Hello,

We are a start-up that builds service robots for clinics and public buildings. We need a battery-powered wheeled robot base to carry our equipment. The first units go to pilot users, and what we learn there will change the next ones. We expect to take five a year.

The equipment weighs 30 kg. It stands on four feet, each held by an M8 screw from above, at 440 mm across the base by 120 mm along it. It is open between the feet, and we can cut the legs to any length.

The base has to go where people go. It may be at most 760 mm wide, 1,200 mm long and 550 mm high, and must turn round on the spot in a corridor 1.3 m wide. Without our equipment it should stay under 80 kg, the limit of our van's lift. Floors are dry, indoor and hard, with ramps up to 1:12 and door sills up to 13 mm, and it must keep driving over both. We want 1.8 m/s on the level with the equipment on board.

One charge should give three hours of driving on level floors. We have 24 V, 5 A chargers with three-pole XLR connectors, and a flat base should be full again in 12 hours.

An operator drives it by radio, or by hand at the base itself. One push must stop it, and it must not start again on its own. With the power off it must stand still on the ramp, yet one person must be able to roll it away on the level with a flat battery.

Our pilot users have hand tools and no workshop. Tyres, batteries and other parts that wear should be ones we can order anywhere and change on site.

Please send us a proposal.

Kind regards

## Design

**What the floor and the load ask**

I size the drive at the brief's limits: 80 kg of base and 30 kg of equipment, 110 kg in all.

- Ramp: 110 × 9.81 × 0.083 = 90 N, plus 32 N of rolling drag at an assumed 3%. That is 122 N, or 9.8 N m at each of two 320 mm wheels.
- Sill: a 160 mm radius meets a 13 mm edge with a lever of √(160² − 147²) = 63 mm. With all the weight on two wheels, each needs 540 N × 0.063 m = 34 N m for a moment.
- Full stop: I take 500 N on a rigid caster, an estimate to be tested.

**1. Turning inside 1.3 m: the driven axle goes in the middle**

Two driven wheels share one axle line, with a swivel caster at each end. The farthest corner is about 0.56 m from the centre, so the base turns in a circle of about 1.12 m. With the axle at one end, a 1,085 mm base would reach 925 mm from it and need 1.85 m. Four driven wheels would turn in the same room, but scrub their tyres at every turn.

**2. Keeping the driven tyres down: one caster is sprung**

With two rigid casters, the driven wheels would hang at the foot of a ramp. The far caster, 429 mm from the axle when it trails outward, must rise 429 / 12 = 36 mm. Its wheel hangs on two 160 mm arms that swing 13.5°, which gives 38 mm. The spring, of 3.5 mm wire, presses the wheel down with about 110 to 160 N. Springing both drive units would also work, but would put joints into the path of the drive torque. The near caster stays rigid, because the motors lie at that end.

The price is a dip in a hard stop. At the spring's stop the base has tilted about 7° (38 mm over 319 mm), and it dips further as tyres and frame give. The low plate's tail is bent up 12° to stay off the floor.

**3. Torque inside 684 mm: motors lie lengthwise**

Motors in line with the wheels don't fit: two of 193 mm need 386 mm, and only 296 mm is free between the gear cases. Each motor therefore lies lengthwise and drives through a worm.

- Ratio: 32/4 × 43/18 = 19.1.
- Motor: 24 V brushed, 320 W at 2,500 rpm, so 1.22 N m. At an assumed efficiency of 0.86 the wheel gets 20 N m rated. At the 40 A limit it gets 47 N m. The needs are 9.8 and 34.
- Speed at rated load: 131 rpm, or 2.2 m/s.
- Output shaft: 540 N acts 40 mm beyond the inner end of the keyseat. Together with 47 N m of torque it gives about 110 MPa in the 17 mm shaft of 42CrMo4. The weight puts about 980 N on the outer 6004 bearing, and the tooth force adds to that.
- Wheel key: 47 N m on an 8.5 mm radius presses the aluminium hub with 79 MPa.

The worm is pinned to the armature shaft, so there is no coupling to align. Magnets and wound armature are bought as a set; the housing is made around them.

**4. Standing still, yet pushable**

A four-start worm with a 17.7° lead angle is efficient but can be driven backwards, so it won't hold a ramp. A spring-applied brake of 2.2 N m on each motor holds 42 N m at the wheel, against 7.2 needed. A self-locking single-start worm would save the brake, but lose much of the torque as heat.

To push the base, a lever on each side turns an eccentric pin. It slides the output gear 9.85 mm along its splines, out of mesh. A spring brings it back.

**5. A frame that carries caster loads to the deck**

The low plate is 3 mm stainless sheet with round openings for the casters. Alone it fails: beside the near opening two strips remain, only 17 mm wide at the narrowest, and 500 N on the caster bends them to well over 300 MPa, above the yield of 304. Two upright spines and two ribs therefore tie the swivel sockets to the 6 mm deck, which also holds the drives.

The near caster's bridge runs lengthwise, because crosswise its legs would have only about 14 mm between the turning caster and the motors. The far one runs crosswise, which leaves the spines a straight way to the socket.

Welding would distort bearing seats. The swivel tubes are finished on the lathe and bonded in afterwards, so the frame needs no machining after welding.

**6. Energy between the feet**

Two 12 V, 38 Ah lead-acid batteries stand on the deck between the equipment's feet. They weigh 25 kg. Lithium would be lighter, but needs a battery management system, and the mass limit doesn't force it. At an assumed efficiency of 0.5, and with 24 W for brakes, contactor and controls, the base draws 32 N × 1.8 m/s / 0.5 + 24 W = 140 W on the level, or about 6 A.

**7. Stopping and control**

- Two latching stop buttons in series, one at each end, each cut the contactor, the gate drivers and the brake coils together. The far one stands behind the batteries and can't be seen from the near end, so it wouldn't do alone.
- A self-holding relay drops out with them. It keeps their circuit dead until the start button on the switch panel, wired straight to it, is pressed. With software alone, an error could set the base moving beside someone as a stop button is released. After the start button, the left key starts the base.
- The pack has a 100 A fuse in its link and an 80 A breaker. The charger has its own 8 A fuse and works with everything off.
- The power module sits on the near bridge. Its four plugs are coded, so none fits a wrong socket.
- Wire is 10 mm² for the pack and 4 mm² for the motors. The stick's bus cable has spare length coiled round the near swivel tube, and the left motor's cable runs part of the way round it.

**Making five a year**

No piece justifies tooling.

- Frame: 304 sheet, laser-cut and bent, with tabs that locate the main joints; sawn tube for posts; TIG welded.
- Caster forks: laser-cut S235, welded and painted. Hubs: turned acetal.
- Gear cases and lids: milled 6061. One case suits both sides; the lids are mirrored.
- Wheels: turned 6061 in two halves, so the foam-filled tyre needn't be forced over a flange.
- Output gears and pinion shafts: 16MnCr5, hobbed, case-hardened and ground.
- Covers and joystick shells: printed PA12.
- Bought: tyres, worm sets, motor sets, brakes, bearings, seals, batteries, switchgear, stick, and receiver with its transmitter.

**Assembly**

1. Weld the frame.
2. Build each motor on its flange and bolt it to its gear case.
3. Lower the gears into the case and push the shafts through them; add bearings, circlips and seals.
4. Fit gasket and lid with the cam.
5. Slide each drive under the deck, fix it with six M6 screws, and fill it with grease. Fit the lever.
6. Fit the wheels; bond in the swivel tubes; fit the casters from below.
7. Fit the power module and switchgear, then the batteries and controls. Connect the batteries last.

Service: a driven wheel comes off with one M12 nut, brushes sit behind screw caps, and two nuts free the plate over the batteries.

**Check against the brief**

- Payload 30 kg on four M8 threads, 440 × 120: met. Two feet put 147 N about 75 mm outside the posts, which bends the 6 mm deck to about 10 MPa against 230 at yield. Screws may enter the deck by 6 mm at most, because the gearbox lids lie right under two of the holes. The equipment's legs must be longer than 272 mm to clear the stick, and longer still for a hand to reach it.
- Size: met, 684 × 1,085 × 486 mm.
- Turning in 1.3 m: met, about 1.12 m.
- Mass under 80 kg: 62 kg estimated; to be weighed.
- 1.8 m/s: met by calculation, 2.2 m/s at rated load.
- Ramp 1:12: torque met. The caster has 38 mm of travel against 36, which leaves little, so the foot of the ramp is to be tested. Steeper ramps would lift the driven wheels.
- Sill 13 mm: torque met; to be tested.
- Three hours: about six by calculation; to be tested.
- Charging in 12 hours: 38 Ah / 5 A = 7.6 h plus the final phase; to be tested.
- Radio and hand control: missed until the controller's software is written. Starting, steering, stopping and the loss of the radio have to be worked out in it, and tested. Receiver, stick and keys are fitted, and the transmitter comes with each base.
- Stop with one push: met by the circuit, from either end. Releasing the button doesn't restart the base: met by the relay, which the software can't close. Once the start button is pressed, and after a loss of the radio, standing still rests on the controller's software; to be tested.
- Holding on the ramp: met with both levers engaged, missed if they are left open. A freed wheel has no brake and no switch senses the lever, so both must be closed before driving. A switch on each lever, in series with the stop buttons, must keep the drives dead until they are. Its place has to be worked out, and so has its push, because only an O-ring's friction holds the closed lever.
- Pushing by hand: about 32 N plus seal drag; to be tested.
- Wearing parts: changing them with hand tools is met for batteries (two nuts) and brushes (screw caps). That they can be ordered anywhere isn't shown: sources near the pilot users have to be found for batteries, brushes and tyres. All tyres are stretched over their seats and bearings are pressed in; changing these with hand tools is to be tested.

Weak spots that stay open:

- In the hardest stop the sprung caster bottoms with an estimated 3.3 to 5.2 kN, and the frame reaches about 180 MPa against 230 at yield. The plate may come within 4 to 8 mm of the floor. All three need a test. The far caster itself is too weak: 88 mm from the spring seat's tab, this load bends its two 4 × 32 mm arms to about 210 to 340 MPa, against 235 at yield, and its two 608 bearings are rated for only about 2.7 kN at rest. Stronger arms and larger bearings, or a softer stop, have to be worked out, and the M8 axle checked with them. A foot under the far end could be crushed, so the need to go where people go is missed. A stiff rubber skirt must keep feet out, yet bend when the base dips and at a ramp, which rises 550 / 12 = 46 mm from the axle to the far edge before the base tilts. Its height and stiffness have to be tested against a shoe, and on ramp and sill.
- There are no encoders. Speed is estimated from motor voltage and current, so the base can't measure its path. Whether the equipment needs that is still to be asked of the buyer.

**Stopping and dipping next to people**

The model that follows doesn't have the lever switches, the skirt or the stronger far caster yet, and the controller's software isn't written. All four hold up its release: no base goes to a pilot user without them.

design.py (build123d, millimetres) builds the pieces and their assembly, and ends with product, the parts list, where each made piece names the folder of its shop programs. Its other words: bodies: what moves as one, the first standing still; joins: how the copies of a body hold; joints: a tree, each at 0 in the pose drawn; stops: copies that meet at the end of a range; couples: gears, screws, belts and cables; followers: pushed along until they touch; rolls: how it runs on the floor; springs: their two ends; cables: drawn only; order: each copy with the way it comes from, and how far; show: about six seconds of the product at work; along: threaded on before the wire is fixed; carries: the load of its use; yearly: how many are made in a year; spec: the ratings, loads, sizes and flows of such a product; drives: what moves each axis; tools: tool points with their payload. Part 1 of 4:

FILE: design.py
"""Mid-wheel drive robot base: two wheelchair drive units and two casters, the far one sprung, on a welded sheet frame.

The axle lies along x at y = 0. The near end (-y) carries the motors and the power module.
Round pieces are drawn as (diameter, z) or (diameter, z, chamfer) along their own z axis.
"""
from math import acos, atan, atan2, cos, degrees, hypot, pi, radians, sin, sqrt, tan

from build123d import *


# ---------------------------------------------------------------- axes
SIDES = (-1, 1)  # left, right
TYRE_D, TYRE_W, TRACK = 320, 82, 602
AXLE_Z = TYRE_D / 2
MOTOR_X = 201
WHEEL_OUT = TRACK / 2 - MOTOR_X
NEAR_SWIVEL_Y, FAR_SWIVEL_Y = -325, 374
NEAR_SWIVEL_TURN, FAR_SWIVEL_TURN = 10, 42
CASTER_DS, CASTER_W, TRAIL = (180, 150), 45, 55  # near, far
COARSE = {3: 0.5, 4: 0.7, 5: 0.8, 6: 1, 8: 1.25, 12: 1.75}
K5, N7 = 0.01, 0.02  # a journal's oversize and a housing's undersize at a ball bearing
STRETCH = 0.975  # a rubber bore's size, against what it is drawn over
CLEAR = {3: 3.4, 4: 4.5, 5: 5.5, 6: 6.6, 8: 8.4}

# ---------------------------------------------------------------- frame
PLATE_T, PLATE_TOP = 3, 70
PLATE_HALF = [(98, -530), (338, -168), (252, -168), (252, -90), (150, -60), (150, 200), (190, 290), (190, 440), (95, 550)]  # under and beyond the deck
PLATE_CORNER, NEAR_OPENING, FAR_OPENING = 5, 356, 316
TAIL_Y, TAIL_TURN = 436, 12  # beyond the far bridge the plate is bent up, to clear the floor when the base dips onto its sprung caster
BRIDGE_W, BRIDGE_TOP, BRIDGE_BEND = 118, 230, 4
NEAR_SPAN, NEAR_BRIDGE_Y, FAR_SPAN = 404, -316, 348
TAB_W, TAB_H, TAB_PLAY = 40, 2.5, 0.3
EDGE_BREAK = 0.3  # brushed onto the cut edges of the sheets that are too large to tumble
POST, POST_WALL, POST_X, POST_YS = 25, 1.5, 132, (-40, 52)
DECK_T, DECK_TOP, DECK_W, DECK_Y = 6, 214, 494, (-105, 72)
DECK_UNDER = DECK_TOP - DECK_T
DECK_SPARES = [(175, -27, 9), (198, -28, 5), (148, 13, 7)]  # x, y, diameter
PAYLOAD_HOLES, PAYLOAD_THREAD = [(x, y) for x in (-220, 220) for y in (-60, 60)], 8  # for the four legs of a load that bridges the batteries
TRAY_T, TRAY_W, TRAY_Y, TRAY_LIP, TRAY_SIDE, TRAY_ROD_HOLE = 1.5, 284, (-103, 123), 32, 14, 8
DIVIDER, DIVIDER_WALL, DIVIDER_X = (30, 15), 1.5, (-50, 60)  # a tube on the tray's floor, between the batteries
# Windows, by two corners of each, on both sides
PLATE_WINDOWS = [(42, -22, 114, 190), (42, 76, 130, 210), (-18, -96, 18, 90), (-18, 110, 18, 200)]
DECK_WINDOWS = [(42, -92, 113, -46), (42, -26, 112, -3), (42, 23, 112, 56), (-18, -92, 18, -46), (-18, -26, 18, 56)]
TRAY_WINDOWS = [(38, -88, 117, -20), (38, 40, 117, 106), (-20, -88, 20, -20), (-20, 40, 20, 106)]
WINDOW_CORNER, CLINCH_HOLE = 10, 4
PANEL_T, PANEL_X, PANEL_W, PANEL_Z, PANEL_SHELF = 2, 20, 190, (226, 320), 84
STOP_AT, STOP_HOLE = (-60, 62), 22.5
NEAR_STOP_AT, START_AT = (28, -478), (-42, 21)  # on the near bridge, from the axle's middle; on the switch panel
BREAKER_AT, BREAKER_SLOT, BREAKER_PITCH, BREAKER_THROW = (0, 38), (24, 14), 42, 30
CONTACTOR_AT, CONTACTOR_PITCH = (60, 280), 54
SWIVEL_PILOT = 56
# Two spines and two ribs, one to each side of the swivel sockets, take the casters' loads to the deck; as (y, z)
SPINE_X, SPINE_TAB_Y, SPINE_HOLES = (SWIVEL_PILOT + TAB_PLAY + PLATE_T) / 2, 100, [(-76, 139, 52), (22, 139, 96), (130, 139, 90)]
BRIDGE_LEG, BRIDGE_UNDER, RIB_UNDER = NEAR_BRIDGE_Y + NEAR_SPAN / 2, BRIDGE_TOP - PLATE_T, 197
FAR_EDGE = FAR_SWIVEL_Y - BRIDGE_W / 2 - TAB_PLAY
SPINE = [(BRIDGE_LEG, PLATE_TOP), (209, PLATE_TOP), (209, 120), (269, 186), (294, RIB_UNDER), (FAR_SWIVEL_Y + BRIDGE_W / 2, RIB_UNDER), (FAR_SWIVEL_Y + BRIDGE_W / 2, BRIDGE_UNDER),
         (FAR_EDGE, BRIDGE_UNDER), (FAR_EDGE, 236), (270, 236), (200, DECK_TOP), (DECK_Y[1] + TAB_PLAY, DECK_TOP), (DECK_Y[1] + TAB_PLAY, DECK_UNDER), (BRIDGE_LEG, DECK_UNDER)]
RIB = [(BRIDGE_LEG - PLATE_T, 150), (BRIDGE_LEG - PLATE_T, BRIDGE_UNDER - 5), (BRIDGE_LEG - PLATE_T - 5, BRIDGE_UNDER), (NEAR_SWIVEL_Y - BRIDGE_W / 2, BRIDGE_UNDER),
       (NEAR_SWIVEL_Y - BRIDGE_W / 2, RIB_UNDER), (-270, RIB_UNDER), (-220, 188)]
WEB_T, WEB_Y, WEB_X = 2, -36, (SPINE_X + PLATE_T / 2, POST_X - POST / 2)
# The swivel tube is finished on the lathe, and bonded into its socket once the frame is welded; its flange bears the caster's load.
SWIVEL_D, SWIVEL_BOND, SWIVEL_FLANGE, SWIVEL_TOP = 48, 0.3, 207, 282
SWIVEL_SOCKET = [(SWIVEL_PILOT, SWIVEL_FLANGE, 0.5), (SWIVEL_PILOT, BRIDGE_TOP), (60, BRIDGE_TOP), (60, 236, 1)]
SWIVEL_SOCKET_BORE = [(SWIVEL_D + SWIVEL_BOND, SWIVEL_FLANGE, 0.5), (SWIVEL_D + SWIVEL_BOND, 236, 0.5)]
SWIVEL_SEATS = (203, 247)  # undersides of the two 6004 bearings
SWIVEL_OUTSIDE = [(54, SWIVEL_SEATS[0], 0.5), (54, SWIVEL_FLANGE), (SWIVEL_D, SWIVEL_FLANGE), (SWIVEL_D, SWIVEL_TOP, 0.5)]
SWIVEL_INSIDE = [(42 - N7, SWIVEL_SEATS[0], 0.5), (42 - N7, 215), (37, 215), (37, SWIVEL_SEATS[1]), (42 - N7, SWIVEL_SEATS[1]), (42 - N7, 259), (42.5, 260), (42.5, SWIVEL_TOP, 0.5)]

# ---------------------------------------------------------------- casters: their inside
FORK_T, FORK_GAP, FORK_TOP, FORK_CROWN, FORK_EYE, FORK_STRAIGHT = 4, 60, 194, 50, 16, 166
CROWN_T, CROWN_TAB, STEM_PILOT = 8, 24, 20
CROWN_UNDER, FORK_SPAN = FORK_TOP - CROWN_T, (-FORK_CROWN / 2, FORK_CROWN / 2)
STEM_THREAD, STEM_WASHER = 261.5, 6  # where the M12 ends; the washer's thickness
STEM = [(STEM_PILOT, 188, 0.5), (STEM_PILOT, FORK_TOP), (30, FORK_TOP), (30, 200, 0.5), (26, 200), (26, SWIVEL_SEATS[0]), (19.98, SWIVEL_SEATS[0], 0.5), (19.98, 258.5, 0.5), (12, 258.5), (12, 281.5, 1.2)]
STEM_SPACER = (20.25, 24, SWIVEL_INSIDE[1][1], SWIVEL_SEATS[1])  # bore, diameter, from, to
HUB_D, HUB_HALF = 120, 22
HUB_OUTSIDE = [(42, -22), (48, -17), (HUB_D, -17, 1), (HUB_D, -5), (126, -5, 1), (126, 5, 1), (HUB_D, 5), (HUB_D, 17, 1), (48, 17), (42, 22)]
HUB_SEAT = 22 - 0.09  # acetal takes more interference than metal
HUB_INSIDE = [(HUB_SEAT, -22, 0.5), (HUB_SEAT, -15), (18, -15), (18, 15), (HUB_SEAT, 15), (HUB_SEAT, 22, 0.5)]
HUB_HOLES, HUB_HOLE_D, HUB_HOLE_R = 8, 25, 40
SPACER_D, SPACER_BORE, INNER_SPACER, OUTER_SPACER = 12, 8.2, 30, 8

# ---------------------------------------------------------------- the far caster's spring, as (along the trail, z)
# The wheel trails on two arms and rises 38 against 110 to 160 N, so the driven tyres keep the floor at a sill or the foot of a 1:12 ramp, which asks 36.
# On a level floor the preload rests on the guide's locknut, which also sets the wheel's height.
SWING_PIVOT, SWING_TURN, SWING_SPAN, SWING_GAP = (-105, 94), 13.5, (-65, 25), 70.2
SWING_BUSH, PIVOT_SLEEVE_D = (12, 14, 20, 1), 11.95  # bore, seat, flange and its thickness
CASTER_SPRING_Y, SEAT_TOP, SEAT_T, SEAT_W, SEAT_SLOT = -45, 97, 10, 40, (19, 14)
SEAT_UNDER = SEAT_TOP - SEAT_T
CASTER_SPRING = dict(wire=3.5, outer=30, active_coils=9, free_length=121, fitted_length=CROWN_UNDER - SEAT_TOP)
GUIDE_D, GUIDE_SHANK, GUIDE_THREAD = 18, 12, 92
BUMP_Z = SWING_PIVOT[1] + (SEAT_TOP - SWING_PIVOT[1]) / cos(radians(SWING_TURN)) + (CASTER_SPRING_Y + GUIDE_D / 2 - SWING_PIVOT[0]) * tan(radians(SWING_TURN))
BUMP_CONE = (GUIDE_D - GUIDE_SHANK) / 2 * tan(radians(SWING_TURN))  # the guide's shoulder slopes like the seat that lands on it
GUIDE = [(GUIDE_SHANK, 66, 1.2), (GUIDE_SHANK, BUMP_Z - BUMP_CONE), (GUIDE_D, BUMP_Z), (GUIDE_D, CROWN_UNDER), (GUIDE_SHANK, CROWN_UNDER), (GUIDE_SHANK, FORK_TOP - 3, 0.5)]

# ---------------------------------------------------------------- wheels
BEAD_D, BEAD_HALF, RIM_D, RIM_HALF, RIM_INSIDE = 203, 30, 215, 34, 197  # ETRTO 203 bead seat
TREAD_PITCHES, TREAD_DEPTH, GROOVE_W, GROOVES = 64, 3.5, 3.5, (-16, 0, 16)
AXLE_SEAT, KEY_W, KEY_DEEP = 17, 5, 3  # DIN 6885 key 5 x 5 on the 17 mm wheelchair shaft
SPOKES, SPOKE_TOP, RIM_PILOT, RIM_SCREW_R, RIM_WEB = 8, 12, 158, 88, 5
WINDOW = ((33, 6), (73, 22))  # radius from the axle and own radius of each end
HUB_BACK, HUB_FACE, SUPPORT_T = -43.5, 6, 1.5  # a hard ring spreads the shaft's shoulder over the hub
DISC_OUTSIDE = [(40, HUB_BACK, 1), (40, -6), (46, -3), (RIM_PILOT - 0.1, -3, 0.5), (RIM_PILOT - 0.1, 0), (BEAD_D, 0, 1), (BEAD_D, BEAD_HALF), (RIM_D, BEAD_HALF, 0.5), (RIM_D, RIM_HALF, 1)]
DISC_INSIDE = [(AXLE_SEAT, HUB_BACK, 0.5), (AXLE_SEAT, HUB_FACE), (38, HUB_FACE), (38, SPOKE_TOP, 1), (RIM_INSIDE, SPOKE_TOP), (RIM_INSIDE, RIM_HALF, 1)]
RING_OUTSIDE = [(RIM_D, -RIM_HALF, 1), (RIM_D, -BEAD_HALF, 0.5), (BEAD_D, -BEAD_HALF), (BEAD_D, 0, 1)]
RING_INSIDE = [(RIM_INSIDE, -RIM_HALF, 1), (RIM_INSIDE, -RIM_WEB), (RIM_PILOT, -RIM_WEB), (RIM_PILOT, 0, 0.5)]

# ---------------------------------------------------------------- gearing, 8 x 43 / 18 = 19.1 : 1
WORM_MODULE, WORM_D, WORM_STARTS, WHEEL_TEETH, WORM_FLANK = 1.6, 20, 4, 32, 20  # DIN 3976 worm, left hand, lead angle 17.7
WORM_OD, WORM_ROOT, WORM_L, WORM_BORE, WORM_HUB = WORM_D + 2 * WORM_MODULE, WORM_D - 2.4 * WORM_MODULE, 23, 12, (20, 12.5)  # hub: diameter, length
WORM_PITCH, WHEEL_D, WHEEL_OD, WHEEL_HALF = pi * WORM_MODULE, WHEEL_TEETH * WORM_MODULE, 55, 7
WORM_LEAD, WORM_CENTRES = WORM_STARTS * WORM_PITCH, (WORM_D + WHEEL_D) / 2
MODULE, PINION_TEETH, GEAR_TEETH, BACKLASH = 1.5, 18, 43, 0.12
SPLINE_MODULE, SPLINE_TEETH, SPLINE_HALF, SPLINE_PLAY = 1, 24, 26.5, 0.15
SPLINE_LEAD_IN, POINTING, POINTING_R = 1, 2.1, 31  # a vee of this depth, from this radius outward, points the output gear's teeth
SPUR_CENTRES, SPUR_TILT = MODULE * (PINION_TEETH + GEAR_TEETH) / 2, 180 / WHEEL_TEETH  # the pinion stands a little above the axle
PINION_Y, PINION_Z = -SPUR_CENTRES * cos(radians(SPUR_TILT)), SPUR_CENTRES * sin(radians(SPUR_TILT))
WORM_DROP = WORM_CENTRES - PINION_Z
MOTOR_Z = AXLE_Z - WORM_DROP
# Along the cross shafts z points outward, from the motor's centre plane.
ROOM_HALF, CASE_HALF, BOSS_HALF, SEAL_W = 32, 44, 53, 7
PINION_SEAT, PINION_FACE, GEAR_FACE, GEAR_HUB_END = 15, (-27.5, -17.5), (-SPLINE_HALF, -17.5), -4
PINION_OD, GEAR_OD, SPLINE_OD = MODULE * (PINION_TEETH + 2), MODULE * (GEAR_TEETH + 2), SPLINE_MODULE * (SPLINE_TEETH + 2)
WHEEL_HUB_END = 27
WORM_WHEEL = [(WHEEL_OD, -WHEEL_HALF), (WHEEL_OD, WHEEL_HALF), (26, WHEEL_HALF), (26, WHEEL_HUB_END, 0.5)]
WORM_WHEEL_BORE = [(PINION_SEAT, -WHEEL_HALF, 0.5), (PINION_SEAT, WHEEL_HUB_END, 0.5)]
PINION_SHAFT = [(12 + K5, -42, 0.5), (12 + K5, -ROOM_HALF), (18, -ROOM_HALF), (18, PINION_FACE[0]), (PINION_OD, PINION_FACE[0]), (PINION_OD, PINION_FACE[1], 0.8), (21, PINION_FACE[1]), (21, -WHEEL_HALF),
                (PINION_SEAT - 0.02, -WHEEL_HALF), (PINION_SEAT - 0.02, 31.5, 0.5), (12 + K5, 31.5), (12 + K5, 42, 0.5)]
PINION_KEY = (-5.5, 26.5)
SLEEVE_D, SLEEVE_BORE, SLEEVE_Z = 18, 15.25, (WHEEL_HUB_END, ROOM_HALF)
OUTPUT_GEAR = [(GEAR_OD, GEAR_FACE[0]), (GEAR_OD, GEAR_FACE[1]), (35, GEAR_FACE[1]), (35, GEAR_HUB_END, 0.5)]
GEAR_BORE = [(22.4, GEAR_FACE[0]), (22.4, GEAR_HUB_END, 2 * SPLINE_LEAD_IN + 0.2)]  # before it is broached
AXLE_SHOULDER, AXLE_END = WHEEL_OUT + HUB_BACK - SUPPORT_T, 125
OUTPUT_SHAFT = [(20 + K5, -44, 0.5), (20 + K5, -SPLINE_HALF), (SPLINE_OD, -SPLINE_HALF, SPLINE_LEAD_IN), (SPLINE_OD, SPLINE_HALF), (20 + K5, SPLINE_HALF), (20 + K5, AXLE_SHOULDER, 0.3),
                (AXLE_SEAT - 0.02, AXLE_SHOULDER), (AXLE_SEAT - 0.02, 104, 0.5), (12, 104), (12, AXLE_END, 1.2)]
AXLE_KEY, AXLE_THREAD = (60, 100), 107
COLLAR = [(36, 0, 0.3), (36, 3, 0.3), (26, 3), (26, ROOM_HALF - SPLINE_HALF, 0.3)]
COLLAR_BORE = [(20.1, 0, 0.5), (20.1, ROOM_HALF - SPLINE_HALF, 0.3)]
CLUTCH_SPRING = dict(wire=2, outer=33, active_coils=4, free_length=48, fitted_length=SPLINE_HALF - GEAR_HUB_END)

# ---------------------------------------------------------------- gear case and lid, about the axle
CASE_FRONT, CASE_BACK, CASE_TOP, CASE_UNDER, CASE_CORNER = -95, 47, 36, -48, 6
LUG_BACK, LUG_UNDER = -79, -WORM_DROP - CASE_HALF
ROOM_Y, ROOM_FLOOR, ROOM_CORNER = (-76, 37), -44, 10.5
TIP_WALL_Y, TIP_WALL_TOP, TIP_SEAT, TIP_LEAD_IN = (-33.5, -28), -21.5, 16, 0.4  # a low wall across the room carries the worm's tip
SUMPS = [(ROOM_Y[0], TIP_WALL_Y[0]), (TIP_WALL_Y[1], ROOM_Y[1])]
# The bearings are tight on their shafts, and slide in these H7 bores: (y, z), bore, DIN 472 groove: diameter, place, width; boss radius
CROSS_BORES = [((0, 0), 42, 44.5, 44.1, 1.85, 28), ((PINION_Y, PINION_Z), 32, 33.7, 42.1, 1.3, 22)]
INPUT_BORES = [(50, 4), (35, 14), (25, ROOM_Y[0] - CASE_FRONT)]  # diameter and depth of pilot, seal seat and passage
FLANGE_PITCH, FLANGE_TAP = 72, 11.5
GASKET_T, GASKET_ROOM, LID_LAND = 0.5, 0.4, 1.5  # the lid's two lands stand on the case, and leave the gasket squeezed by a fifth
LID_Z = (CASE_TOP, DECK_UNDER - AXLE_Z)
MOUNT_HOLES, MOUNT_TAP = [(x, y) for x in (-38, 38) for y in (-88, -24, 40)], 16
LID_HOLES, LID_TAP = [(0, -86), (0, 42)], 10
DOWEL_HOLES, DOWEL_D, DOWEL_DEEP = [(-38, -56), (38, -56)], 4, 6
LID_POCKET, LID_POCKET_X, LID_ROOF = (36, ROOM_Y[1] - ROOM_Y[0]), -14, 3  # hollowed from below, outboard of the cam and the filler
FLUTE_W, FLUTE_Y, FLUTE_Z, FLUTE_DEEP = 20, -68, -41, 8  # a flute thins each side wall under the bosses
FILLER_AT, FILLER_D = (22, -64), 10  # inboard, y; M10 x 1

# ---------------------------------------------------------------- freewheel: the cam
CAM_AT, CAM_THROW, CAM_TURN = (24.25, 12), 5, 200  # inboard, y
CAM_PIN_D, CAM_PIN_Z, CAM_UNDER, CAM_JOURNAL, CAM_STEM, CAM_TOP = 5, 20, 36.7, 16, 14, 62
CAM_PIN_FLAT = 2  # the eccentric pin is oval, the long way across its throw
CAM_HEAD, CAM_HEAD_Z, CAM_LEAD_IN = 32, (43.8, 47.8), 1  # the head lies in the lid's top, under the deck
CAM = [(CAM_JOURNAL - 0.1, CAM_UNDER), (CAM_JOURNAL - 0.1, CAM_HEAD_Z[0]), (CAM_HEAD - 0.6, CAM_HEAD_Z[0], 0.3), (CAM_HEAD - 0.6, CAM_HEAD_Z[1], 0.3), (CAM_STEM, CAM_HEAD_Z[1]), (CAM_STEM, CAM_TOP, 0.5)]
CAM_GROOVE = (13.6, 38.8, 2)  # diameter, z, width
CLUTCH_TRAVEL = -GEAR_FACE[0] - (CAM_AT[0] - hypot(CAM_THROW, CAM_PIN_FLAT / 2) - CAM_PIN_D / 2)
LEVER_D, LEVER_FOOT, LEVER_RISE, LEVER_BEND_R, LEVER_BEND, LEVER_GRIP = 8, 51, 154, 20, 68, 30
CAM_SOCKET = (LEVER_D + 0.1, 12)  # diameter, depth
# The hub is screwed into the deck, M20 x 1. Its column holds the rod in a bush just under the grip, 150 above the cam's journal.
COLUMN_D, COLUMN_WALL, COLUMN_Z, LEVER_BUSH = 12, 1.5, (64, 198), (10, 10)  # bush: diameter, length
LEVER_THREAD, LEVER_PITCH, LEVER_SEAT, LEVER_HUB_TOP = 20, 1, DECK_TOP - AXLE_Z, 80
LEVER_RELIEF = (18.6, 1.5)  # diameter, width
LEVER_HUB = [(LEVER_THREAD, LID_Z[1] + 0.3, 0.6), (LEVER_THREAD, LEVER_SEAT), (25, LEVER_SEAT), (25, 62, 0.5), (20, 62), (20, LEVER_HUB_TOP, 2)]
LEVER_HUB_BORE = [(CAM_STEM + 1, LID_Z[1] + 0.3, 0.3), (CAM_STEM + 1, CAM_TOP + 0.5), (10, CAM_TOP + 0.5), (10, COLUMN_Z[0]), (COLUMN_D + 0.1, COLUMN_Z[0]), (COLUMN_D + 0.1, LEVER_HUB_TOP, 0.3)]
CROSS_PIN_Z, PIN_D, PIN_WAY = 57.5, 3, 4  # the pin is driven through a hole in the hub, which also takes the hook spanner
STOP_PIN_D, STOP_PIN_HOLE, STOP_PIN_R, STOP_PIN_Z, STOP_PIN_L, STOP_SLOT_W, STOP_SLOT_DEEP = 4, 3.98, 12, 41.5, 6, 4.2, 3

# ---------------------------------------------------------------- motor: z from the gear case's face toward the cap
MOTOR_D, MOTOR_BORE, FLANGE_T, TUBE_END, BELL_END, CAP_END = 88, 80, 10, 129, 163, 193
MAGNET_Z, MAGNET_ARC, MAGNET_SEAT = (30, 112), 120, 78  # each magnet is glued against a shoulder and a pin; between its spigots the tube is thicker, to carry the flux
MAGNET_PINS, MAGNET_PIN_Z = [turn + MAGNET_ARC / 2 + 2.5 for turn in (0, 180)], sum(MAGNET_Z) / 2
TIMING_PIN_Z, TIMING_NOTCH, MOTOR_PIN_R, MOTOR_PIN_L = 126.5, (3.1, 4.5), 35.5, 8  # the bell's pin in the tube's notch times the brushes to the field
FLANGE_OUTSIDE = [(49.96, -3.9, 0.5), (49.96, 0), (126, 0), (126, FLANGE_T), (MOTOR_BORE - 0.05, FLANGE_T), (MOTOR_BORE - 0.05, 13, 0.5)]
FLANGE_INSIDE = [(40 - N7, -3.9, 0.5), (40 - N7, 8), (34, 8), (34, 13, 0.5)]
TUBE_OUTSIDE = [(MOTOR_D, FLANGE_T, 0.5), (MOTOR_D, TUBE_END, 0.5)]
TUBE_INSIDE = [(MOTOR_BORE, FLANGE_T, 0.5), (MOTOR_BORE, 14), (MAGNET_SEAT - 1.4, 14), (MAGNET_SEAT - 1.4, MAGNET_Z[0]), (MAGNET_SEAT, MAGNET_Z[0]),
               (MAGNET_SEAT, 120), (MOTOR_BORE, 122), (MOTOR_BORE, TUBE_END, 0.5)]
BELL_OUTSIDE = [(MOTOR_BORE - 0.05, 123, 0.5), (MOTOR_BORE - 0.05, TUBE_END), (MOTOR_D, TUBE_END), (MOTOR_D, BELL_END, 1)]
BELL_INSIDE = [(60, 123, 1), (60, 152), (28, 152, 0.5), (28, 160.8), (23, 160.8), (23, BELL_END, 0.3)]
TIE_R, TIE_SEAT, TIE_COUNTERBORE = 35, 154, 9.5
BRUSH_Z, BRUSH_HOLE, BRUSH_SEAT, BRUSH_SPOT, BRUSH_SECTION, BRUSH_R = 141.5, 19, 42, 22, (10, 12.5), (16, 33, 45, 51)  # radii: commutator, brush's back, cap's floor, cap's top
BRUSH_CAP_D = 17
BRUSH_SPRING = dict(wire=0.5, outer=8, active_coils=7, free_length=32, fitted_length=BRUSH_R[2] - BRUSH_R[1])  # 35 kPa on a new brush, 21 after 8 of wear
GROMMET_TURN, GROMMET_HOLE, GROMMET_END = -32, 11, 58
GROMMET_GRIP = 0.3  # a grommet is this much larger than its hole, and smaller than its cable
MOTOR_CABLE, BUS_CABLE, THIN_LEAD = 8, 5, 2.5
BRAKE_D, BRAKE_SCREW_R, BRAKE_TURNS, BRAKE_TAP, BRAKE_LEAD_AT = 78, 33, (15, 135, 255), 8.5, (24, -15)
BRAKE_Z = (BELL_END, 176, 179, 184, 186.5)  # magnet, pressure plate, disc, face plate, end
CAP_D, CAP_WALL, CAP_ROUND, CAP_SCREW_Z = 84, 2.7, 6, 169
WORM_MID = CASE_FRONT - PINION_Y
WORM_Z = (WORM_MID - WORM_L / 2, WORM_MID + WORM_L / 2)
WORM_SHOULDER, WORM_PIN_Z = WORM_Z[1] + WORM_HUB[1], WORM_Z[1] + WORM_HUB[1] / 2
TIP_Z, SEAL_RACE = (-67, -62), (17, 24, -25.3, -5.3)  # race: bore, diameter, from, to; the worm passes through its seal
ARMATURE_SEAT, ARMATURE_Z = 22, 18
ARMATURE_SHAFT = [(8 + K5 / 2, TIP_Z[0] - 0.5, 0.5), (8 + K5 / 2, TIP_Z[1]), (WORM_BORE - 0.02, TIP_Z[1], 0.7), (WORM_BORE - 0.02, WORM_SHOULDER, 0.8), (17 + K5, WORM_SHOULDER, 0.5), (17 + K5, 8),
                  (24, 8), (24, ARMATURE_Z), (ARMATURE_SEAT + 0.04, ARMATURE_Z), (ARMATURE_SEAT + 0.04, 150, 0.5), (16, 150), (16, 152), (12 + K5, 152), (12 + K5, 161, 0.5), (10, 161), (10, 186, 0.5)]
SHAFT_GROOVE = (16.2, -5.1, 1.1)  # DIN 471 17: diameter, z, width
BRAKE_FLAT, BRAKE_FLAT_FROM, BRAKE_GAP = 4, 174, 0.25  # gap: on each side of the released disc

# ---------------------------------------------------------------- batteries and controls
BATTERY = (280, 97, 184)
BATTERY_YS, BATTERY_Z = (-53, 73), DECK_TOP + TRAY_T
BATTERY_TOP = BATTERY_Z + BATTERY[2]
TERMINAL_AT, TERMINAL_WELL, TERMINAL_H = (96, -22), (66, 44, 14), 7.5
VALVE_COVER, VALVE_COVER_Y = (250, 30), 24
BATTERY_LID, BATTERY_RIBS, BATTERY_RIB_H = 16, (24, 32, 40), 4  # from the top down
HOLD_T, HOLD_X, HOLD_Y, HOLD_BOLTS = 5, (-73, 130), (-84, 128), [(x, sum(BATTERY_YS) / 2) for x in (-61, 118)]
HOLD_TOP, HOLD_ROD, HOLD_CLAMP = BATTERY_TOP + HOLD_T, 225, (56, 20, 5)  # a steel clamp under each nut spans from battery to battery
MODULE_AT, MODULE_SIZE, MODULE_CORNER, MODULE_BASE, MODULE_WALL, MODULE_POST = (18, -145), (168, 74, 34), 7, 5, 2.5, 8
MODULE_FIXINGS = [(x, y) for x in (-58, 22) for y in (-26, 14)]
BOARD_T, BOARD_CORNER = 1.6, 4
POWER_BOARD, POWER_BOARD_Z, POWER_PAD = (160, 66), 9, (140, 22, -6)  # land for the heat pad: length, width, y
PAD_T, PAD_ROOM, PEG_D, PEG_Y = 2.5, 2, 5, -15  # two pegs in the cover hold the board down on the pad
POWER_HOLES = [(x, y) for x in (-75, 75) for y in (-28, 28)]
SOCKET, SOCKET_XS, SOCKET_Y = (26, 16, 14), (-50, -17, 16, 49), -30  # left motor, battery, right motor, bus
SOCKET_PINS, SOCKET_HOLE = [(-7, 3), (7, 3)], 3
SOCKET_CODES = {"Left motor": -8, "Battery": -5, "Right motor": 8, "Bus": 5}  # where the key rib stands: each plug enters its own socket only
LATCH_W, LATCH_T, LATCH_BARB, LATCH_Y = 6, 1.2, 0.7, (-5.5, -3)
JOYSTICK_AT, JOYSTICK_WALL = (82, 72), 2.5
JOYSTICK_LOWER = [(0, 43, 14, 33), (16, 49, 26, 29), (34, 52, 50, 26)]  # z, radius, reach and radius of the tail
JOYSTICK_LAND = 2  # an upright band under the seam, so that the tail ends in no feather edge
JOYSTICK_UPPER = [(34, 52, 50, 26), (44, 51, 50, 25.5), (51, 45, 50, 22)]
JOYSTICK_SCREWS, JOYSTICK_FEET = [(22, -28), (22, 28), (-32, -10)], [(-12, -26), (-12, 26)]
BUS_TURNS, BUS_Z, BUS_HOLE = (270, 90), 10, 9  # ways for the bus and for the receiver's lead
BUS_CABLE_Z, THIN_LEAD_Z = BUS_Z - 1.25, BUS_Z + 2.75  # the two bores of each grommet
BUS_BARB_D, BUS_BARB_R = 10.6, (38.5, 41)  # its barb, behind the shell's wall: diameter; nose, back
STICK_AT, STICK_HOLE, STICK_PITCH, STICK_Z, STICK_PIVOT, STICK_TILT = (6, 4), 42, 52, 40, 8, 18
KEYPAD_AT, KEYPAD_POD, KEYPAD_BOARD, KEYPAD_Z, KEYPAD_PITCH = (-50, 4), (40, 34, 57), (30, 28), 43, 22
KEY_TRAVEL, KEYPAD_KEYS, KEYPAD_WIRES = 0.25, [(-7.5, 0), (7.5, 0)], {"bus": (8.5, -11), "supply": (-8.5, -11), "receiver": (-8.5, 11), "stick": (8.5, 11)}
SUPPLY_AT, SUPPLY_TURN, SUPPLY_BOARD, SUPPLY_LIFT = (-12, 22), 35, (62, 36), 6
SUPPLY_HOLES, SUPPLY_TERMINAL = [(-27, -14), (27, 14)], (26, 2)
FUSE_AT, FUSE_TURN, FUSE_SIZE = (-32, -54), -52, (28, 72)
COIL_FUSE_AT, CHARGE_FUSE_AT, COIL_FUSE_SIZE = (-58, 254), (-58, 238), (12, 40)  # x, z on the switch panel
RELAY_AT, RELAY_SIZE, RELAY_TAB = (-78, 290), (26, 26, 24), 7  # likewise; its tabs stand this far from its middle, both ways
LUG_T, LUG_BARREL, LUG_RISE, TERMINAL_TURNS = 1.5, 12, 55, (-135, 0, 180, 155)
BOOT_END = Pos(45, 0, 25) * Rot(Y=90)
RECEIVER_AT, RECEIVER, RECEIVER_PLUG = (-24, 118), (42, 16, 30), (18, 11, 18)
CONNECTOR_AT, CONNECTOR_TILT = (-25, 390), 28  # x, z on the near battery's face
CHARGE_PLUG_AT, CHARGE_PLUG_TURN = (-26, -415), -10
TIE_MOUNTS = [(184, -338, PLATE_TOP), (155, -50, DECK_TOP), (155, 59, DECK_TOP), (-155, -50, DECK_TOP)]


# ================================================================ sketches that several pieces share
def polar(r, angle):
    return r * cos(radians(angle)), r * sin(radians(angle))


def chamfered(line, inside=False):
    """The points of a turned contour, with its chamfers broken."""
    ends = (line[0][0] + (9 if inside else -9), line[0][1]), (line[-1][0] + (9 if inside else -9), line[-1][1])
    row, points = [ends[0], *line, ends[1]], []
    for before, corner, after in zip(row, row[1:], row[2:]):
        if len(corner) == 2:
            points.append(corner)
            continue
        for other in (before, after):
            way = Vector((other[0] - corner[0]) / 2, other[1] - corner[1]).normalized() * corner[2]
            points.append((corner[0] + 2 * way.X, corner[1] + way.Y))
    return points


def half_section(outside, inside=None):
    """What is revolved about z."""
    back = chamfered(inside, True) if inside else [(0, outside[0][1]), (0, outside[-1][1])]
    with BuildSketch(Plane.XZ) as sketch:
        Polygon(*[(d / 2, z) for d, z in chamfered(outside) + back[::-1]], align=None)
    return sketch.sketch


def ring_section(bore, d, z0, z1):
    return half_section([(d, z0), (d, z1)], [(bore, z0), (bore, z1)] if bore else None)


def channel(span, height, t, r, plane):
    """A bent U, legs down, with its back's outside on the plane's x axis."""
    with BuildSketch(plane) as sketch:
        RectangleRounded(span, 2 * height, r + t, align=(Align.CENTER, Align.MAX))
        with Locations((0, -t)):
            RectangleRounded(span - 2 * t, 2 * height, r, align=(Align.CENTER, Align.MAX), mode=Mode.SUBTRACT)
        Rectangle(span, height, align=(Align.CENTER, Align.MAX), mode=Mode.INTERSECT)
    return sketch.sketch


def teardrop(x0, r0, x1, r1, plane=Plane.XY):
    """Two circles on the x axis and the tangents between them."""
    turn = degrees(acos((r0 - r1) / (x1 - x0)))
    (a, b), (c, d) = polar(r0, turn), polar(r1, turn)
    with BuildSketch(plane) as sketch:
        with BuildLine():
            ThreePointArc((x0 + a, b), (x0 - r0, 0), (x0 + a, -b))
            Line((x0 + a, -b), (x1 + c, -d))
            ThreePointArc((x1 + c, -d), (x1 + r1, 0), (x1 + c, d))
            Line((x1 + c, d), (x0 + a, b))
        make_face()
    return sketch.sketch


def flank(module, teeth, backlash, helix=0, tip=1, root=1.25, steps=6):
    """Radius and half angle (degrees) along an involute flank of 20 degrees, from root to tip."""
    pitch, pressure = module * teeth / 2 / cos(radians(helix)), atan(tan(radians(20)) / cos(radians(helix)))
    base, low, high = pitch * cos(pressure), pitch - root * module, pitch + tip * module
    at_base = pi / 2 / teeth - backlash / 2 / pitch + tan(pressure) - pressure
    radii = [max(base, low) + (high - max(base, low)) * k / (steps - 1) for k in range(steps)]
    return [(low, degrees(at_base))] * (low < base) + [(r, degrees(at_base - tan(a := acos(min(base / r, 1))) + a)) for r in radii]


def toothed(side, teeth, plane):
    """A wheel's outline from one flank, with a tooth on the plane's x axis."""
    with BuildLine() as tooth:
        up, down = [polar(r, -a) for r, a in side], [polar(r, a) for r, a in side]
        Spline(up)
        ThreePointArc(up[-1], (side[-1][0], 0), down[-1])
        Spline(down)
        ThreePointArc(down[0], polar(side[0][0], 180 / teeth), polar(side[0][0], 360 / teeth - side[0][1]))
    with BuildSketch(plane) as sketch:
        make_face([edge.rotate(Axis.Z, 360 * k / teeth) for k in range(teeth) for edge in tooth.edges()])
    return sketch.sketch


def spline_socket():
    """Corners of the broached spline in the output gear."""
    side = flank(SPLINE_MODULE, SPLINE_TEETH, -2 * SPLINE_PLAY, tip=1 + SPLINE_PLAY, root=0.7, steps=3)[-3:]
    return [polar(r, 360 * k / SPLINE_TEETH + way * a) for k in range(SPLINE_TEETH) for way in (-1, 1) for r, a in side[::-way]]


def tap_drill_depth(size, depth):
    return depth + 2 * COARSE[size]


def tapped(size, depth):
    """A blind tapped hole at each open location."""
    Cylinder(size / 2, depth, align=(Align.CENTER, Align.CENTER, Align.MAX), mode=Mode.SUBTRACT)
    Cylinder((size - COARSE[size]) / 2, tap_drill_depth(size, depth), align=(Align.CENTER, Align.CENTER, Align.MAX), mode=Mode.SUBTRACT)


def sink(d, depth):
    """A flat-bottomed hole at each open location."""
    Cylinder(d / 2, depth, align=(Align.CENTER, Align.CENTER, Align.MAX), mode=Mode.SUBTRACT)


def level(points, z):
    return Locations(*[(x, y, z) for x, y in points])


def radial(turn, r, z):
    """A place on a motor's side, with its z pointing outward and its y along the shaft."""
    return Plane((*polar(r, turn), z), x_dir=(*polar(1, turn + 90), 0), z_dir=(*polar(1, turn), 0)).location


def keyseat(seat, span):
    with BuildSketch(Plane((seat / 2 - KEY_DEEP, 0, sum(span) / 2), x_dir=(0, 0, 1), z_dir=(1, 0, 0))) as sketch:
        SlotOverall(span[1] - span[0], KEY_W)
    return sketch.sketch


def windows(corners):
    with BuildSketch() as sketch:
        for x0, y0, x1, y1 in corners:
            with Locations(*[(s * (x0 + x1) / 2, (y0 + y1) / 2) for s in SIDES]):
                RectangleRounded(x1 - x0, y1 - y0, WINDOW_CORNER)
    return sketch.sketch


def keyway_top(seat):
    return seat / 2 + KEY_W - KEY_DEEP + 0.3


STAND = (Align.CENTER, Align.CENTER, Align.MIN)


# ================================================================ frame
def plate_outline():
    with BuildSketch() as outline:
        Polygon(*PLATE_HALF, *[(-x, y) for x, y in PLATE_HALF[::-1]], align=None)
        fillet(outline.vertices(), PLATE_CORNER)
        for y, d in ((NEAR_SWIVEL_Y, NEAR_OPENING), (FAR_SWIVEL_Y, FAR_OPENING)):
            with Locations((0, y)):
                Circle(d / 2, mode=Mode.SUBTRACT)
        with Locations(*[(0, NEAR_BRIDGE_Y + s * (NEAR_SPAN - PLATE_T) / 2) for s in SIDES]):
            Rectangle(TAB_W + TAB_PLAY, PLATE_T + TAB_PLAY, mode=Mode.SUBTRACT)
        with Locations(*[(s * x, y) for x, y in (((FAR_SPAN - PLATE_T) / 2, FAR_SWIVEL_Y), (SPINE_X, SPINE_TAB_Y)) for s in SIDES]):
            Rectangle(PLATE_T + TAB_PLAY, TAB_W + TAB_PLAY, mode=Mode.SUBTRACT)
        add(windows(PLATE_WINDOWS), mode=Mode.SUBTRACT)
    return outline.sketch


def make_base_plate():
    knee, bend = Plane.XZ.offset(-TAIL_Y), Axis((0, TAIL_Y, PLATE_T + BRIDGE_BEND), (1, 0, 0))
    with BuildPart() as plate:
        extrude(plate_outline(), PLATE_T)
        chamfer(plate.faces().filter_by(Plane.XY).edges(), EDGE_BREAK)
        tail = split(bisect_by=knee, keep=Keep.BOTTOM, mode=Mode.PRIVATE)
        split(bisect_by=knee)
        revolve(plate.faces().group_by(Axis.Y)[-1], bend, TAIL_TURN)
        add(tail.rotate(bend, TAIL_TURN))
    return plate.part


def bridge(span, holes):
    """A caster bridge along x, with its top at z = 0."""
    height = BRIDGE_TOP - PLATE_TOP
    with BuildPart() as part:
        extrude(channel(span, height, PLATE_T, BRIDGE_BEND, Plane.XZ), BRIDGE_W / 2, both=True)
        chamfer(part.faces().filter_by(Plane.XZ).edges(), EDGE_BREAK)
        with level([(s * (span - PLATE_T) / 2, 0) for s in SIDES], -height - TAB_H):
            Box(PLATE_T, TAB_W, TAB_H, align=STAND)
        for x, y, d in holes:
            with Locations((x, y)):
                sink(d, PLATE_T)
    return part.part


NEAR_BRIDGE_HOLES = [(NEAR_SWIVEL_Y - NEAR_BRIDGE_Y, 0, SWIVEL_PILOT + TAB_PLAY), (NEAR_STOP_AT[1] - NEAR_BRIDGE_Y, -NEAR_STOP_AT[0], STOP_HOLE), *[(MODULE_AT[1] + y - NEAR_BRIDGE_Y, -MODULE_AT[0] - x, CLEAR[4]) for x, y in MODULE_FIXINGS]]
FAR_BRIDGE_HOLES = [(0, 0, SWIVEL_PILOT + TAB_PLAY)]


def make_near_bridge():
    return bridge(NEAR_SPAN, NEAR_BRIDGE_HOLES)


def make_far_bridge():
    return bridge(FAR_SPAN, FAR_BRIDGE_HOLES)


def make_post():
    with BuildPart() as post:
        with BuildSketch():
            RectangleRounded(POST, POST, 1.5 * POST_WALL)
            RectangleRounded(POST - 2 * POST_WALL, POST - 2 * POST_WALL, 0.5 * POST_WALL, mode=Mode.SUBTRACT)
        extrude(amount=DECK_UNDER - PLATE_TOP)
    return post.part


def make_spine():
    with BuildPart() as spine:
        with BuildSketch():
            Polygon(*SPINE, align=None)
            with Locations((SPINE_TAB_Y, PLATE_TOP)):
                Rectangle(TAB_W, 2 * TAB_H)
            for y, z, d in SPINE_HOLES:
                with Locations((y, z)):
                    Circle(d / 2, mode=Mode.SUBTRACT)
        extrude(amount=PLATE_T)
        chamfer(spine.faces().filter_by(Plane.XY).edges(), EDGE_BREAK)
    return spine.part


def make_bridge_rib():
    with BuildPart() as rib:
        with BuildSketch():
            Polygon(*RIB, align=None)
        extrude(amount=PLATE_T)
    return rib.part


def make_cross_web():
    with BuildPart() as web:
        with BuildSketch():
            Rectangle(WEB_X[1] - WEB_X[0] - TAB_PLAY, DECK_UNDER - PLATE_TOP, align=(Align.CENTER, Align.MIN))
        extrude(amount=WEB_T)
    return web.part


LEVER_HOLES = [(s * (MOTOR_X - CAM_AT[0]), CAM_AT[1]) for s in SIDES]


def make_deck():
    holes = [(MOTOR_X + x, y, CLEAR[6]) for x, y in MOUNT_HOLES] + [(MOTOR_X + x, y, 11) for x, y in LID_HOLES] + DECK_SPARES
    holes += [(MOTOR_X - FILLER_AT[0], FILLER_AT[1], 21)]
    with BuildPart() as deck:
        with BuildSketch():
            with Locations((0, sum(DECK_Y) / 2)):
                RectangleRounded(DECK_W, DECK_Y[1] - DECK_Y[0], 3)
            for x, y, d in holes:
                with Locations((-x, y), (x, y)):
                    Circle(d / 2, mode=Mode.SUBTRACT)
            add(windows(DECK_WINDOWS), mode=Mode.SUBTRACT)
            for points, d in ((HOLD_BOLTS, CLEAR[6]), (LEVER_HOLES, LEVER_THREAD), (PAYLOAD_HOLES, PAYLOAD_THREAD)):
                with Locations(*points):
                    Circle(d / 2, mode=Mode.SUBTRACT)
        extrude(amount=DECK_T)
        chamfer(deck.faces().filter_by(Plane.XY).edges().filter_by(lambda edge: not edge.is_closed), EDGE_BREAK)  # outline and windows
    return deck.part


TRAY_L = TRAY_Y[1] - TRAY_Y[0]
TRAY_FLOOR = (TRAY_W - 4 * TRAY_T, TRAY_L - 4 * TRAY_T)  # between the bends


def tray_openings():
    with BuildSketch() as sketch:
        with Locations((0, -sum(TRAY_Y) / 2)):
            add(windows(TRAY_WINDOWS))
            with Locations(*HOLD_BOLTS):
                Circle(TRAY_ROD_HOLE / 2)
    return sketch.sketch


def make_battery_tray():
    with BuildPart() as tray:
        extrude(channel(TRAY_L, TRAY_LIP, TRAY_T, TRAY_T, Plane((0, 0, 0), x_dir=(0, 1, 0), z_dir=(-1, 0, 0))), TRAY_FLOOR[0] / 2, both=True)
        extrude(channel(TRAY_W, TRAY_SIDE, TRAY_T, TRAY_T, Plane((0, 0, 0), x_dir=(1, 0, 0), z_dir=(0, 1, 0))), TRAY_FLOOR[1] / 2, both=True)
        extrude(tray_openings(), TRAY_T, mode=Mode.SUBTRACT)
        chamfer(tray.faces().filter_by(Plane.XY).filter_by_position(Axis.Z, TRAY_SIDE - 1, TRAY_LIP + 1).edges(), EDGE_BREAK)  # the four lips
        chamfer([edge for face in tray.faces() for opening in face.inner_wires() for edge in opening.edges()], EDGE_BREAK)
    return tray.part


def make_battery_divider():
    (w, h), wall = DIVIDER, DIVIDER_WALL
    with BuildPart() as divider:
        with BuildSketch(Plane.YZ):
            RectangleRounded(w, h, 1.5 * wall)
            RectangleRounded(w - 2 * wall, h - 2 * wall, 0.5 * wall, mode=Mode.SUBTRACT)
        extrude(amount=DIVIDER_X[1] - DIVIDER_X[0])
    return divider.part


CONTACTOR_HOLES = [(CONTACTOR_AT[0] + s * CONTACTOR_PITCH / 2, CONTACTOR_AT[1] - PANEL_Z[1]) for s in SIDES]
BREAKER_HOLES = [(BREAKER_AT[0] + s * BREAKER_PITCH / 2, BREAKER_AT[1]) for s in SIDES]


def make_switch_panel():
    with BuildPart() as panel:
        extrude(channel(2 * PANEL_SHELF, PANEL_Z[1] - PANEL_Z[0], PANEL_T, PANEL_T, Plane.YZ.shift_origin((0, PANEL_SHELF, 0))), PANEL_W / 2, both=True)
        split(bisect_by=Plane.XZ.offset(-PANEL_SHELF))
        with Locations(STOP_AT, START_AT):
            sink(STOP_HOLE, PANEL_T)
        with Locations(BREAKER_AT):
            Box(*BREAKER_SLOT, 2 * PANEL_T, mode=Mode.SUBTRACT)
        with Locations(*BREAKER_HOLES):
            sink(CLEAR[3], PANEL_T)
        with Locations(*[Plane.XZ.shift_origin((x, 0, z)) for x, z in CONTACTOR_HOLES]):
            sink(CLINCH_HOLE, PANEL_T)
    return panel.part


def turned(outside, inside=None):
    with BuildPart() as part:
        revolve(half_section(outside, inside), Axis.Z)
    return part.part


def ring(bore, d, z0, z1):
    with BuildPart() as part:
        revolve(ring_section(bore, d, z0, z1), Axis.Z)
    return part.part


def make_swivel_socket():
    return turned(SWIVEL_SOCKET, SWIVEL_SOCKET_BORE)


def make_swivel_tube():
    return turned(SWIVEL_OUTSIDE, SWIVEL_INSIDE)


# ================================================================ casters
def tangent(start, centre, r, way):
    """The ends of a line from start that touches the circle."""
    x, y = start[0] - centre[0], start[1] - centre[1]
    return start, Vector(centre) + polar(r, degrees(atan2(y, x) + way * acos(r / hypot(x, y))))


def fork_leg(span, eye):  # too deep a U for the brake, so legs and crown are welded
    """With x along the trail and y up."""
    with BuildPart() as leg:
        with BuildSketch():
            with Locations((span[0], FORK_STRAIGHT)):
                Rectangle(span[1] - span[0], FORK_TOP - FORK_STRAIGHT, align=Align.MIN)
            with BuildLine():
                edges = [Line(*tangent((x, FORK_STRAIGHT), eye, FORK_EYE, -s)) for s, x in zip(SIDES, span)]
                ThreePointArc(edges[0] @ 1, (eye[0], eye[1] - FORK_EYE), edges[1] @ 1)
                Line(edges[0] @ 0, edges[1] @ 0)
            make_face()
            with Locations(eye):
                Circle(CLEAR[8] / 2, mode=Mode.SUBTRACT)
            with Locations((sum(span) / 2, FORK_TOP)):
                Rectangle(CROWN_TAB + TAB_PLAY, 2 * CROWN_T, mode=Mode.SUBTRACT)
        extrude(amount=FORK_T)
    return leg.part


def make_fork_leg():
    return fork_leg(FORK_SPAN, (TRAIL, CASTER_DS[0] / 2))


def make_sprung_leg():
    return fork_leg(SWING_SPAN, SWING_PIVOT)


def fork_crown(span, gap, pilots):
    with BuildPart() as crown:
        with BuildSketch():
            with Locations((0, sum(span) / 2)):
                Rectangle(gap, span[1] - span[0])
                Rectangle(gap + 2 * FORK_T, CROWN_TAB)
            for y, d in pilots:
                with Locations((0, y)):
                    Circle((d + TAB_PLAY) / 2, mode=Mode.SUBTRACT)
        extrude(amount=CROWN_T)
    return crown.part


def make_fork_crown():
    return fork_crown(FORK_SPAN, FORK_GAP, [(0, STEM_PILOT)])


def make_sprung_crown():
    return fork_crown(SWING_SPAN, SWING_GAP, [(0, STEM_PILOT), (CASTER_SPRING_Y, GUIDE_SHANK)])


def make_swing_arm():
    axle = (TRAIL, CASTER_DS[1] / 2)
    with BuildPart() as arm:
        with BuildSketch():
            SlotCenterPoint((Vector(SWING_PIVOT) + axle) / 2, axle, 2 * FORK_EYE)
            for centre, d in ((SWING_PIVOT, SWING_BUSH[1]), (axle, CLEAR[8])):
                with Locations(centre):
                    Circle(d / 2, mode=Mode.SUBTRACT)
            with Locations((CASTER_SPRING_Y, SEAT_TOP - SEAT_T / 2)):
                Rectangle(CROWN_TAB + TAB_PLAY, SEAT_T + TAB_PLAY, mode=Mode.SUBTRACT)
        extrude(amount=FORK_T)
    return arm.part


def make_spring_seat():
    with BuildPart() as seat:
        with BuildSketch():
            Rectangle(FORK_GAP, SEAT_W)
            Rectangle(FORK_GAP + 2 * FORK_T - 2, CROWN_TAB)
            SlotOverall(*SEAT_SLOT, rotation=90, mode=Mode.SUBTRACT)
        extrude(amount=SEAT_T)
    return seat.part


def make_spring_guide():
    return turned(GUIDE)


def make_caster_spring():
    return coil(**CASTER_SPRING)


def make_pivot_sleeve():
    return ring(SPACER_BORE, PIVOT_SLEEVE_D, 0, SWING_GAP)

def make_pivot_bush():
    bore, seat, flange, t = SWING_BUSH
    return turned([(seat + 0.06, -FORK_T, 0.3), (seat + 0.06, 0), (flange, 0), (flange, t)], [(bore + 0.04, -FORK_T), (bore + 0.04, t)])


def make_stem():
    return turned(STEM)


def make_stem_spacer():
    return ring(*STEM_SPACER)


def make_caster_hub():
    with BuildPart() as hub:
        revolve(half_section(HUB_OUTSIDE, HUB_INSIDE), Axis.Z)
        with PolarLocations(HUB_HOLE_R, HUB_HOLES):
            Hole(HUB_HOLE_D / 2)
    return hub.part


def make_inner_spacer():
    return ring(SPACER_BORE, SPACER_D, 0, INNER_SPACER)


def make_outer_spacer():
    return ring(SPACER_BORE, SPACER_D, 0, OUTER_SPACER)


def make_caster_tyre(d):
    r, bead, half = d / 2, STRETCH * HUB_D / 2, CASTER_W / 2
    with BuildPart() as tyre:
        with BuildSketch(Plane.XZ):
            with BuildLine():
                Polyline((bead, 17), (bead, 5), (bead + 3, 5), (bead + 3, -5), (bead, -5), (bead, -17))
                for s in SIDES:
                    ThreePointArc((bead, s * 17), ((bead + r - 4) / 2, s * half), (r - 4, s * 16))
                ThreePointArc((r - 4, -16), (r, 0), (r - 4, 16))
            make_face()
            with Locations(*[(r, z) for z in (-11, -4, 4, 11)]):
                Rectangle(7, 1.6, mode=Mode.SUBTRACT)
        revolve(axis=Axis.Z)
    return tyre.part


# ================================================================ wheels
def make_tyre():
    r, half, shoulder = TYRE_D / 2, TYRE_W / 2, (TYRE_D / 2 - 9, 33)
    with BuildPart() as tyre:
        with BuildSketch(Plane.XZ):
            with BuildLine():
                Polyline((RIM_D / 2 + 0.5, -BEAD_HALF), (STRETCH * BEAD_D / 2, -BEAD_HALF), (STRETCH * BEAD_D / 2, BEAD_HALF), (RIM_D / 2 + 0.5, BEAD_HALF))
                for s in SIDES:
                    ThreePointArc((RIM_D / 2 + 0.5, s * BEAD_HALF), (r - 31, s * half), (shoulder[0], s * shoulder[1]))
                ThreePointArc((shoulder[0], -shoulder[1]), (r, 0), shoulder)
            make_face()
            for z in GROOVES:
                with Locations((r - abs(z) / 8, z)):
                    Rectangle(2 * TREAD_DEPTH, GROOVE_W, mode=Mode.SUBTRACT)
        revolve(axis=Axis.Z)
        cuts = []
        for s in SIDES:
            shoulder_cut = [(r - 7, s * 20), (r, s * 20), (r, s * 44), (r - 24, s * 44), (r - 11, s * 30)]
            rib_cut = [(r - 3, s * 5), (r + 1, s * 5), (r + 1, s * 15), (r - 4.5, s * 15)]
            for outline, shift in ((shoulder_cut, 0), (rib_cut, 180 / TREAD_PITCHES)):
                with BuildSketch(Plane.XZ, mode=Mode.PRIVATE) as sipe:
                    Polygon(*outline, align=None)
                cut = extrude(sipe.sketch, GROOVE_W / 2, both=True, mode=Mode.PRIVATE)
                cuts += [Rot(Z=shift + 360 * k / TREAD_PITCHES) * cut for k in range(TREAD_PITCHES)]
        add(cuts, clean=False, mode=Mode.SUBTRACT)
    return tyre.part


RIM_SCREWS = [polar(RIM_SCREW_R, 360 * (k + 0.5) / SPOKES) for k in range(SPOKES)]


def make_wheel_disc():
    with BuildPart() as disc:
        revolve(half_section(DISC_OUTSIDE, DISC_INSIDE), Axis.Z)
        with BuildSketch(Plane.XY.offset(SPOKE_TOP)):
            with PolarLocations(0, SPOKES):
                add(teardrop(*WINDOW[0], *WINDOW[1]))
        extrude(amount=-SPOKE_TOP - RIM_WEB, mode=Mode.SUBTRACT)
        with level(RIM_SCREWS, SPOKE_TOP):
            sink(6, SPOKE_TOP)
        with Locations((0, 0, HUB_BACK)):
            Box(keyway_top(AXLE_SEAT), KEY_W, HUB_FACE - HUB_BACK, align=(Align.MIN, Align.CENTER, Align.MIN), mode=Mode.SUBTRACT)
    return disc.part


def make_rim_ring():
    with BuildPart() as rim:
        revolve(half_section(RING_OUTSIDE, RING_INSIDE), Axis.Z)
        with Locations(*RIM_SCREWS):
            sink(CLEAR[6], RIM_WEB)
    return rim.part


# ================================================================ gearbox
def case_outline(z):
    with BuildSketch(Plane.XY.offset(z)) as sketch:
        with Locations((0, CASE_FRONT)):
            Rectangle(2 * CASE_HALF, CASE_BACK - CASE_FRONT, align=(Align.CENTER, Align.MIN))
        fillet(sketch.vertices().group_by(Axis.Y)[-1], CASE_CORNER)
    return sketch.sketch


def room_outline(z, span=ROOM_Y):
    with BuildSketch(Plane.XY.offset(z)) as sketch:
        with Locations((0, sum(span) / 2)):
            RectangleRounded(2 * ROOM_HALF, span[1] - span[0], ROOM_CORNER)
    return sketch.sketch


CENTRE_LINE = (0, *polar(1, -SPUR_TILT))  # from the pinion toward the axle


def boss_outline():
    return teardrop(-SPUR_CENTRES, CROSS_BORES[1][-1], 0, CROSS_BORES[0][-1], Plane((0, 0, 0), x_dir=CENTRE_LINE, z_dir=(1, 0, 0)))


FLANGE_HOLES = [(a * FLANGE_PITCH / 2, b * FLANGE_PITCH / 2) for a in SIDES for b in SIDES]


def make_gear_case():
    """The same for both sides: the output shaft goes in either way round."""
    front = Plane((0, CASE_FRONT, -WORM_DROP), x_dir=(1, 0, 0), z_dir=(0, -1, 0))
    with BuildPart() as case:
        extrude(case_outline(CASE_UNDER), CASE_TOP - CASE_UNDER)
        with Locations((0, CASE_FRONT, LUG_UNDER)):
            Box(2 * CASE_HALF, LUG_BACK - CASE_FRONT, CASE_UNDER - LUG_UNDER, align=(Align.CENTER, Align.MIN, Align.MIN))
        extrude(boss_outline(), BOSS_HALF, both=True)
        with BuildSketch(*[Plane.YZ.offset(s * CASE_HALF) for s in SIDES]):
            SlotCenterPoint((CASE_BACK, FLUTE_Z), (FLUTE_Y, FLUTE_Z), FLUTE_W)
        extrude(amount=FLUTE_DEEP, both=True, mode=Mode.SUBTRACT)
        extrude(room_outline(TIP_WALL_TOP), CASE_TOP - TIP_WALL_TOP, mode=Mode.SUBTRACT)
        for span in SUMPS:
            extrude(room_outline(ROOM_FLOOR, span), TIP_WALL_TOP - ROOM_FLOOR, mode=Mode.SUBTRACT)
        for centre, bore, groove, place, width, _ in CROSS_BORES:
            for s in SIDES:
                with Locations(Plane((s * BOSS_HALF, *centre), z_dir=(s, 0, 0))):
                    CounterSinkHole(bore / 2, bore / 2 + 0.5, BOSS_HALF, 90)
                with Locations(Plane((s * (place + width), *centre), z_dir=(s, 0, 0))):
                    sink(groove, width)
        with Locations(front.offset(CASE_FRONT - TIP_WALL_Y[0])):
            CounterSinkHole(TIP_SEAT / 2, TIP_SEAT / 2 + TIP_LEAD_IN, TIP_WALL_Y[1] - TIP_WALL_Y[0], 90)
        for d, depth in INPUT_BORES:
            with Locations(front):
                sink(d, depth)
        with Locations(front), Locations(*FLANGE_HOLES):
            tapped(5, FLANGE_TAP)
        with level(MOUNT_HOLES, CASE_TOP):
            tapped(6, MOUNT_TAP)
        with level(LID_HOLES, CASE_TOP):
            tapped(5, LID_TAP)
        with level(DOWEL_HOLES, CASE_TOP):
            sink(DOWEL_D, DOWEL_DEEP)
    return case.part


def make_gasket():
    with BuildPart() as gasket:
        with BuildSketch():
            add(case_outline(0))
            Rectangle(2 * (CASE_HALF - LID_LAND - 0.2), -2 * CASE_FRONT, mode=Mode.INTERSECT)
            add(room_outline(0), mode=Mode.SUBTRACT)
            for holes, d in ((MOUNT_HOLES, CLEAR[6]), (LID_HOLES, CLEAR[5]), (DOWEL_HOLES, CLEAR[4])):
                with Locations(*holes):
                    Circle(d / 2, mode=Mode.SUBTRACT)
        extrude(amount=GASKET_T)
    return gasket.part
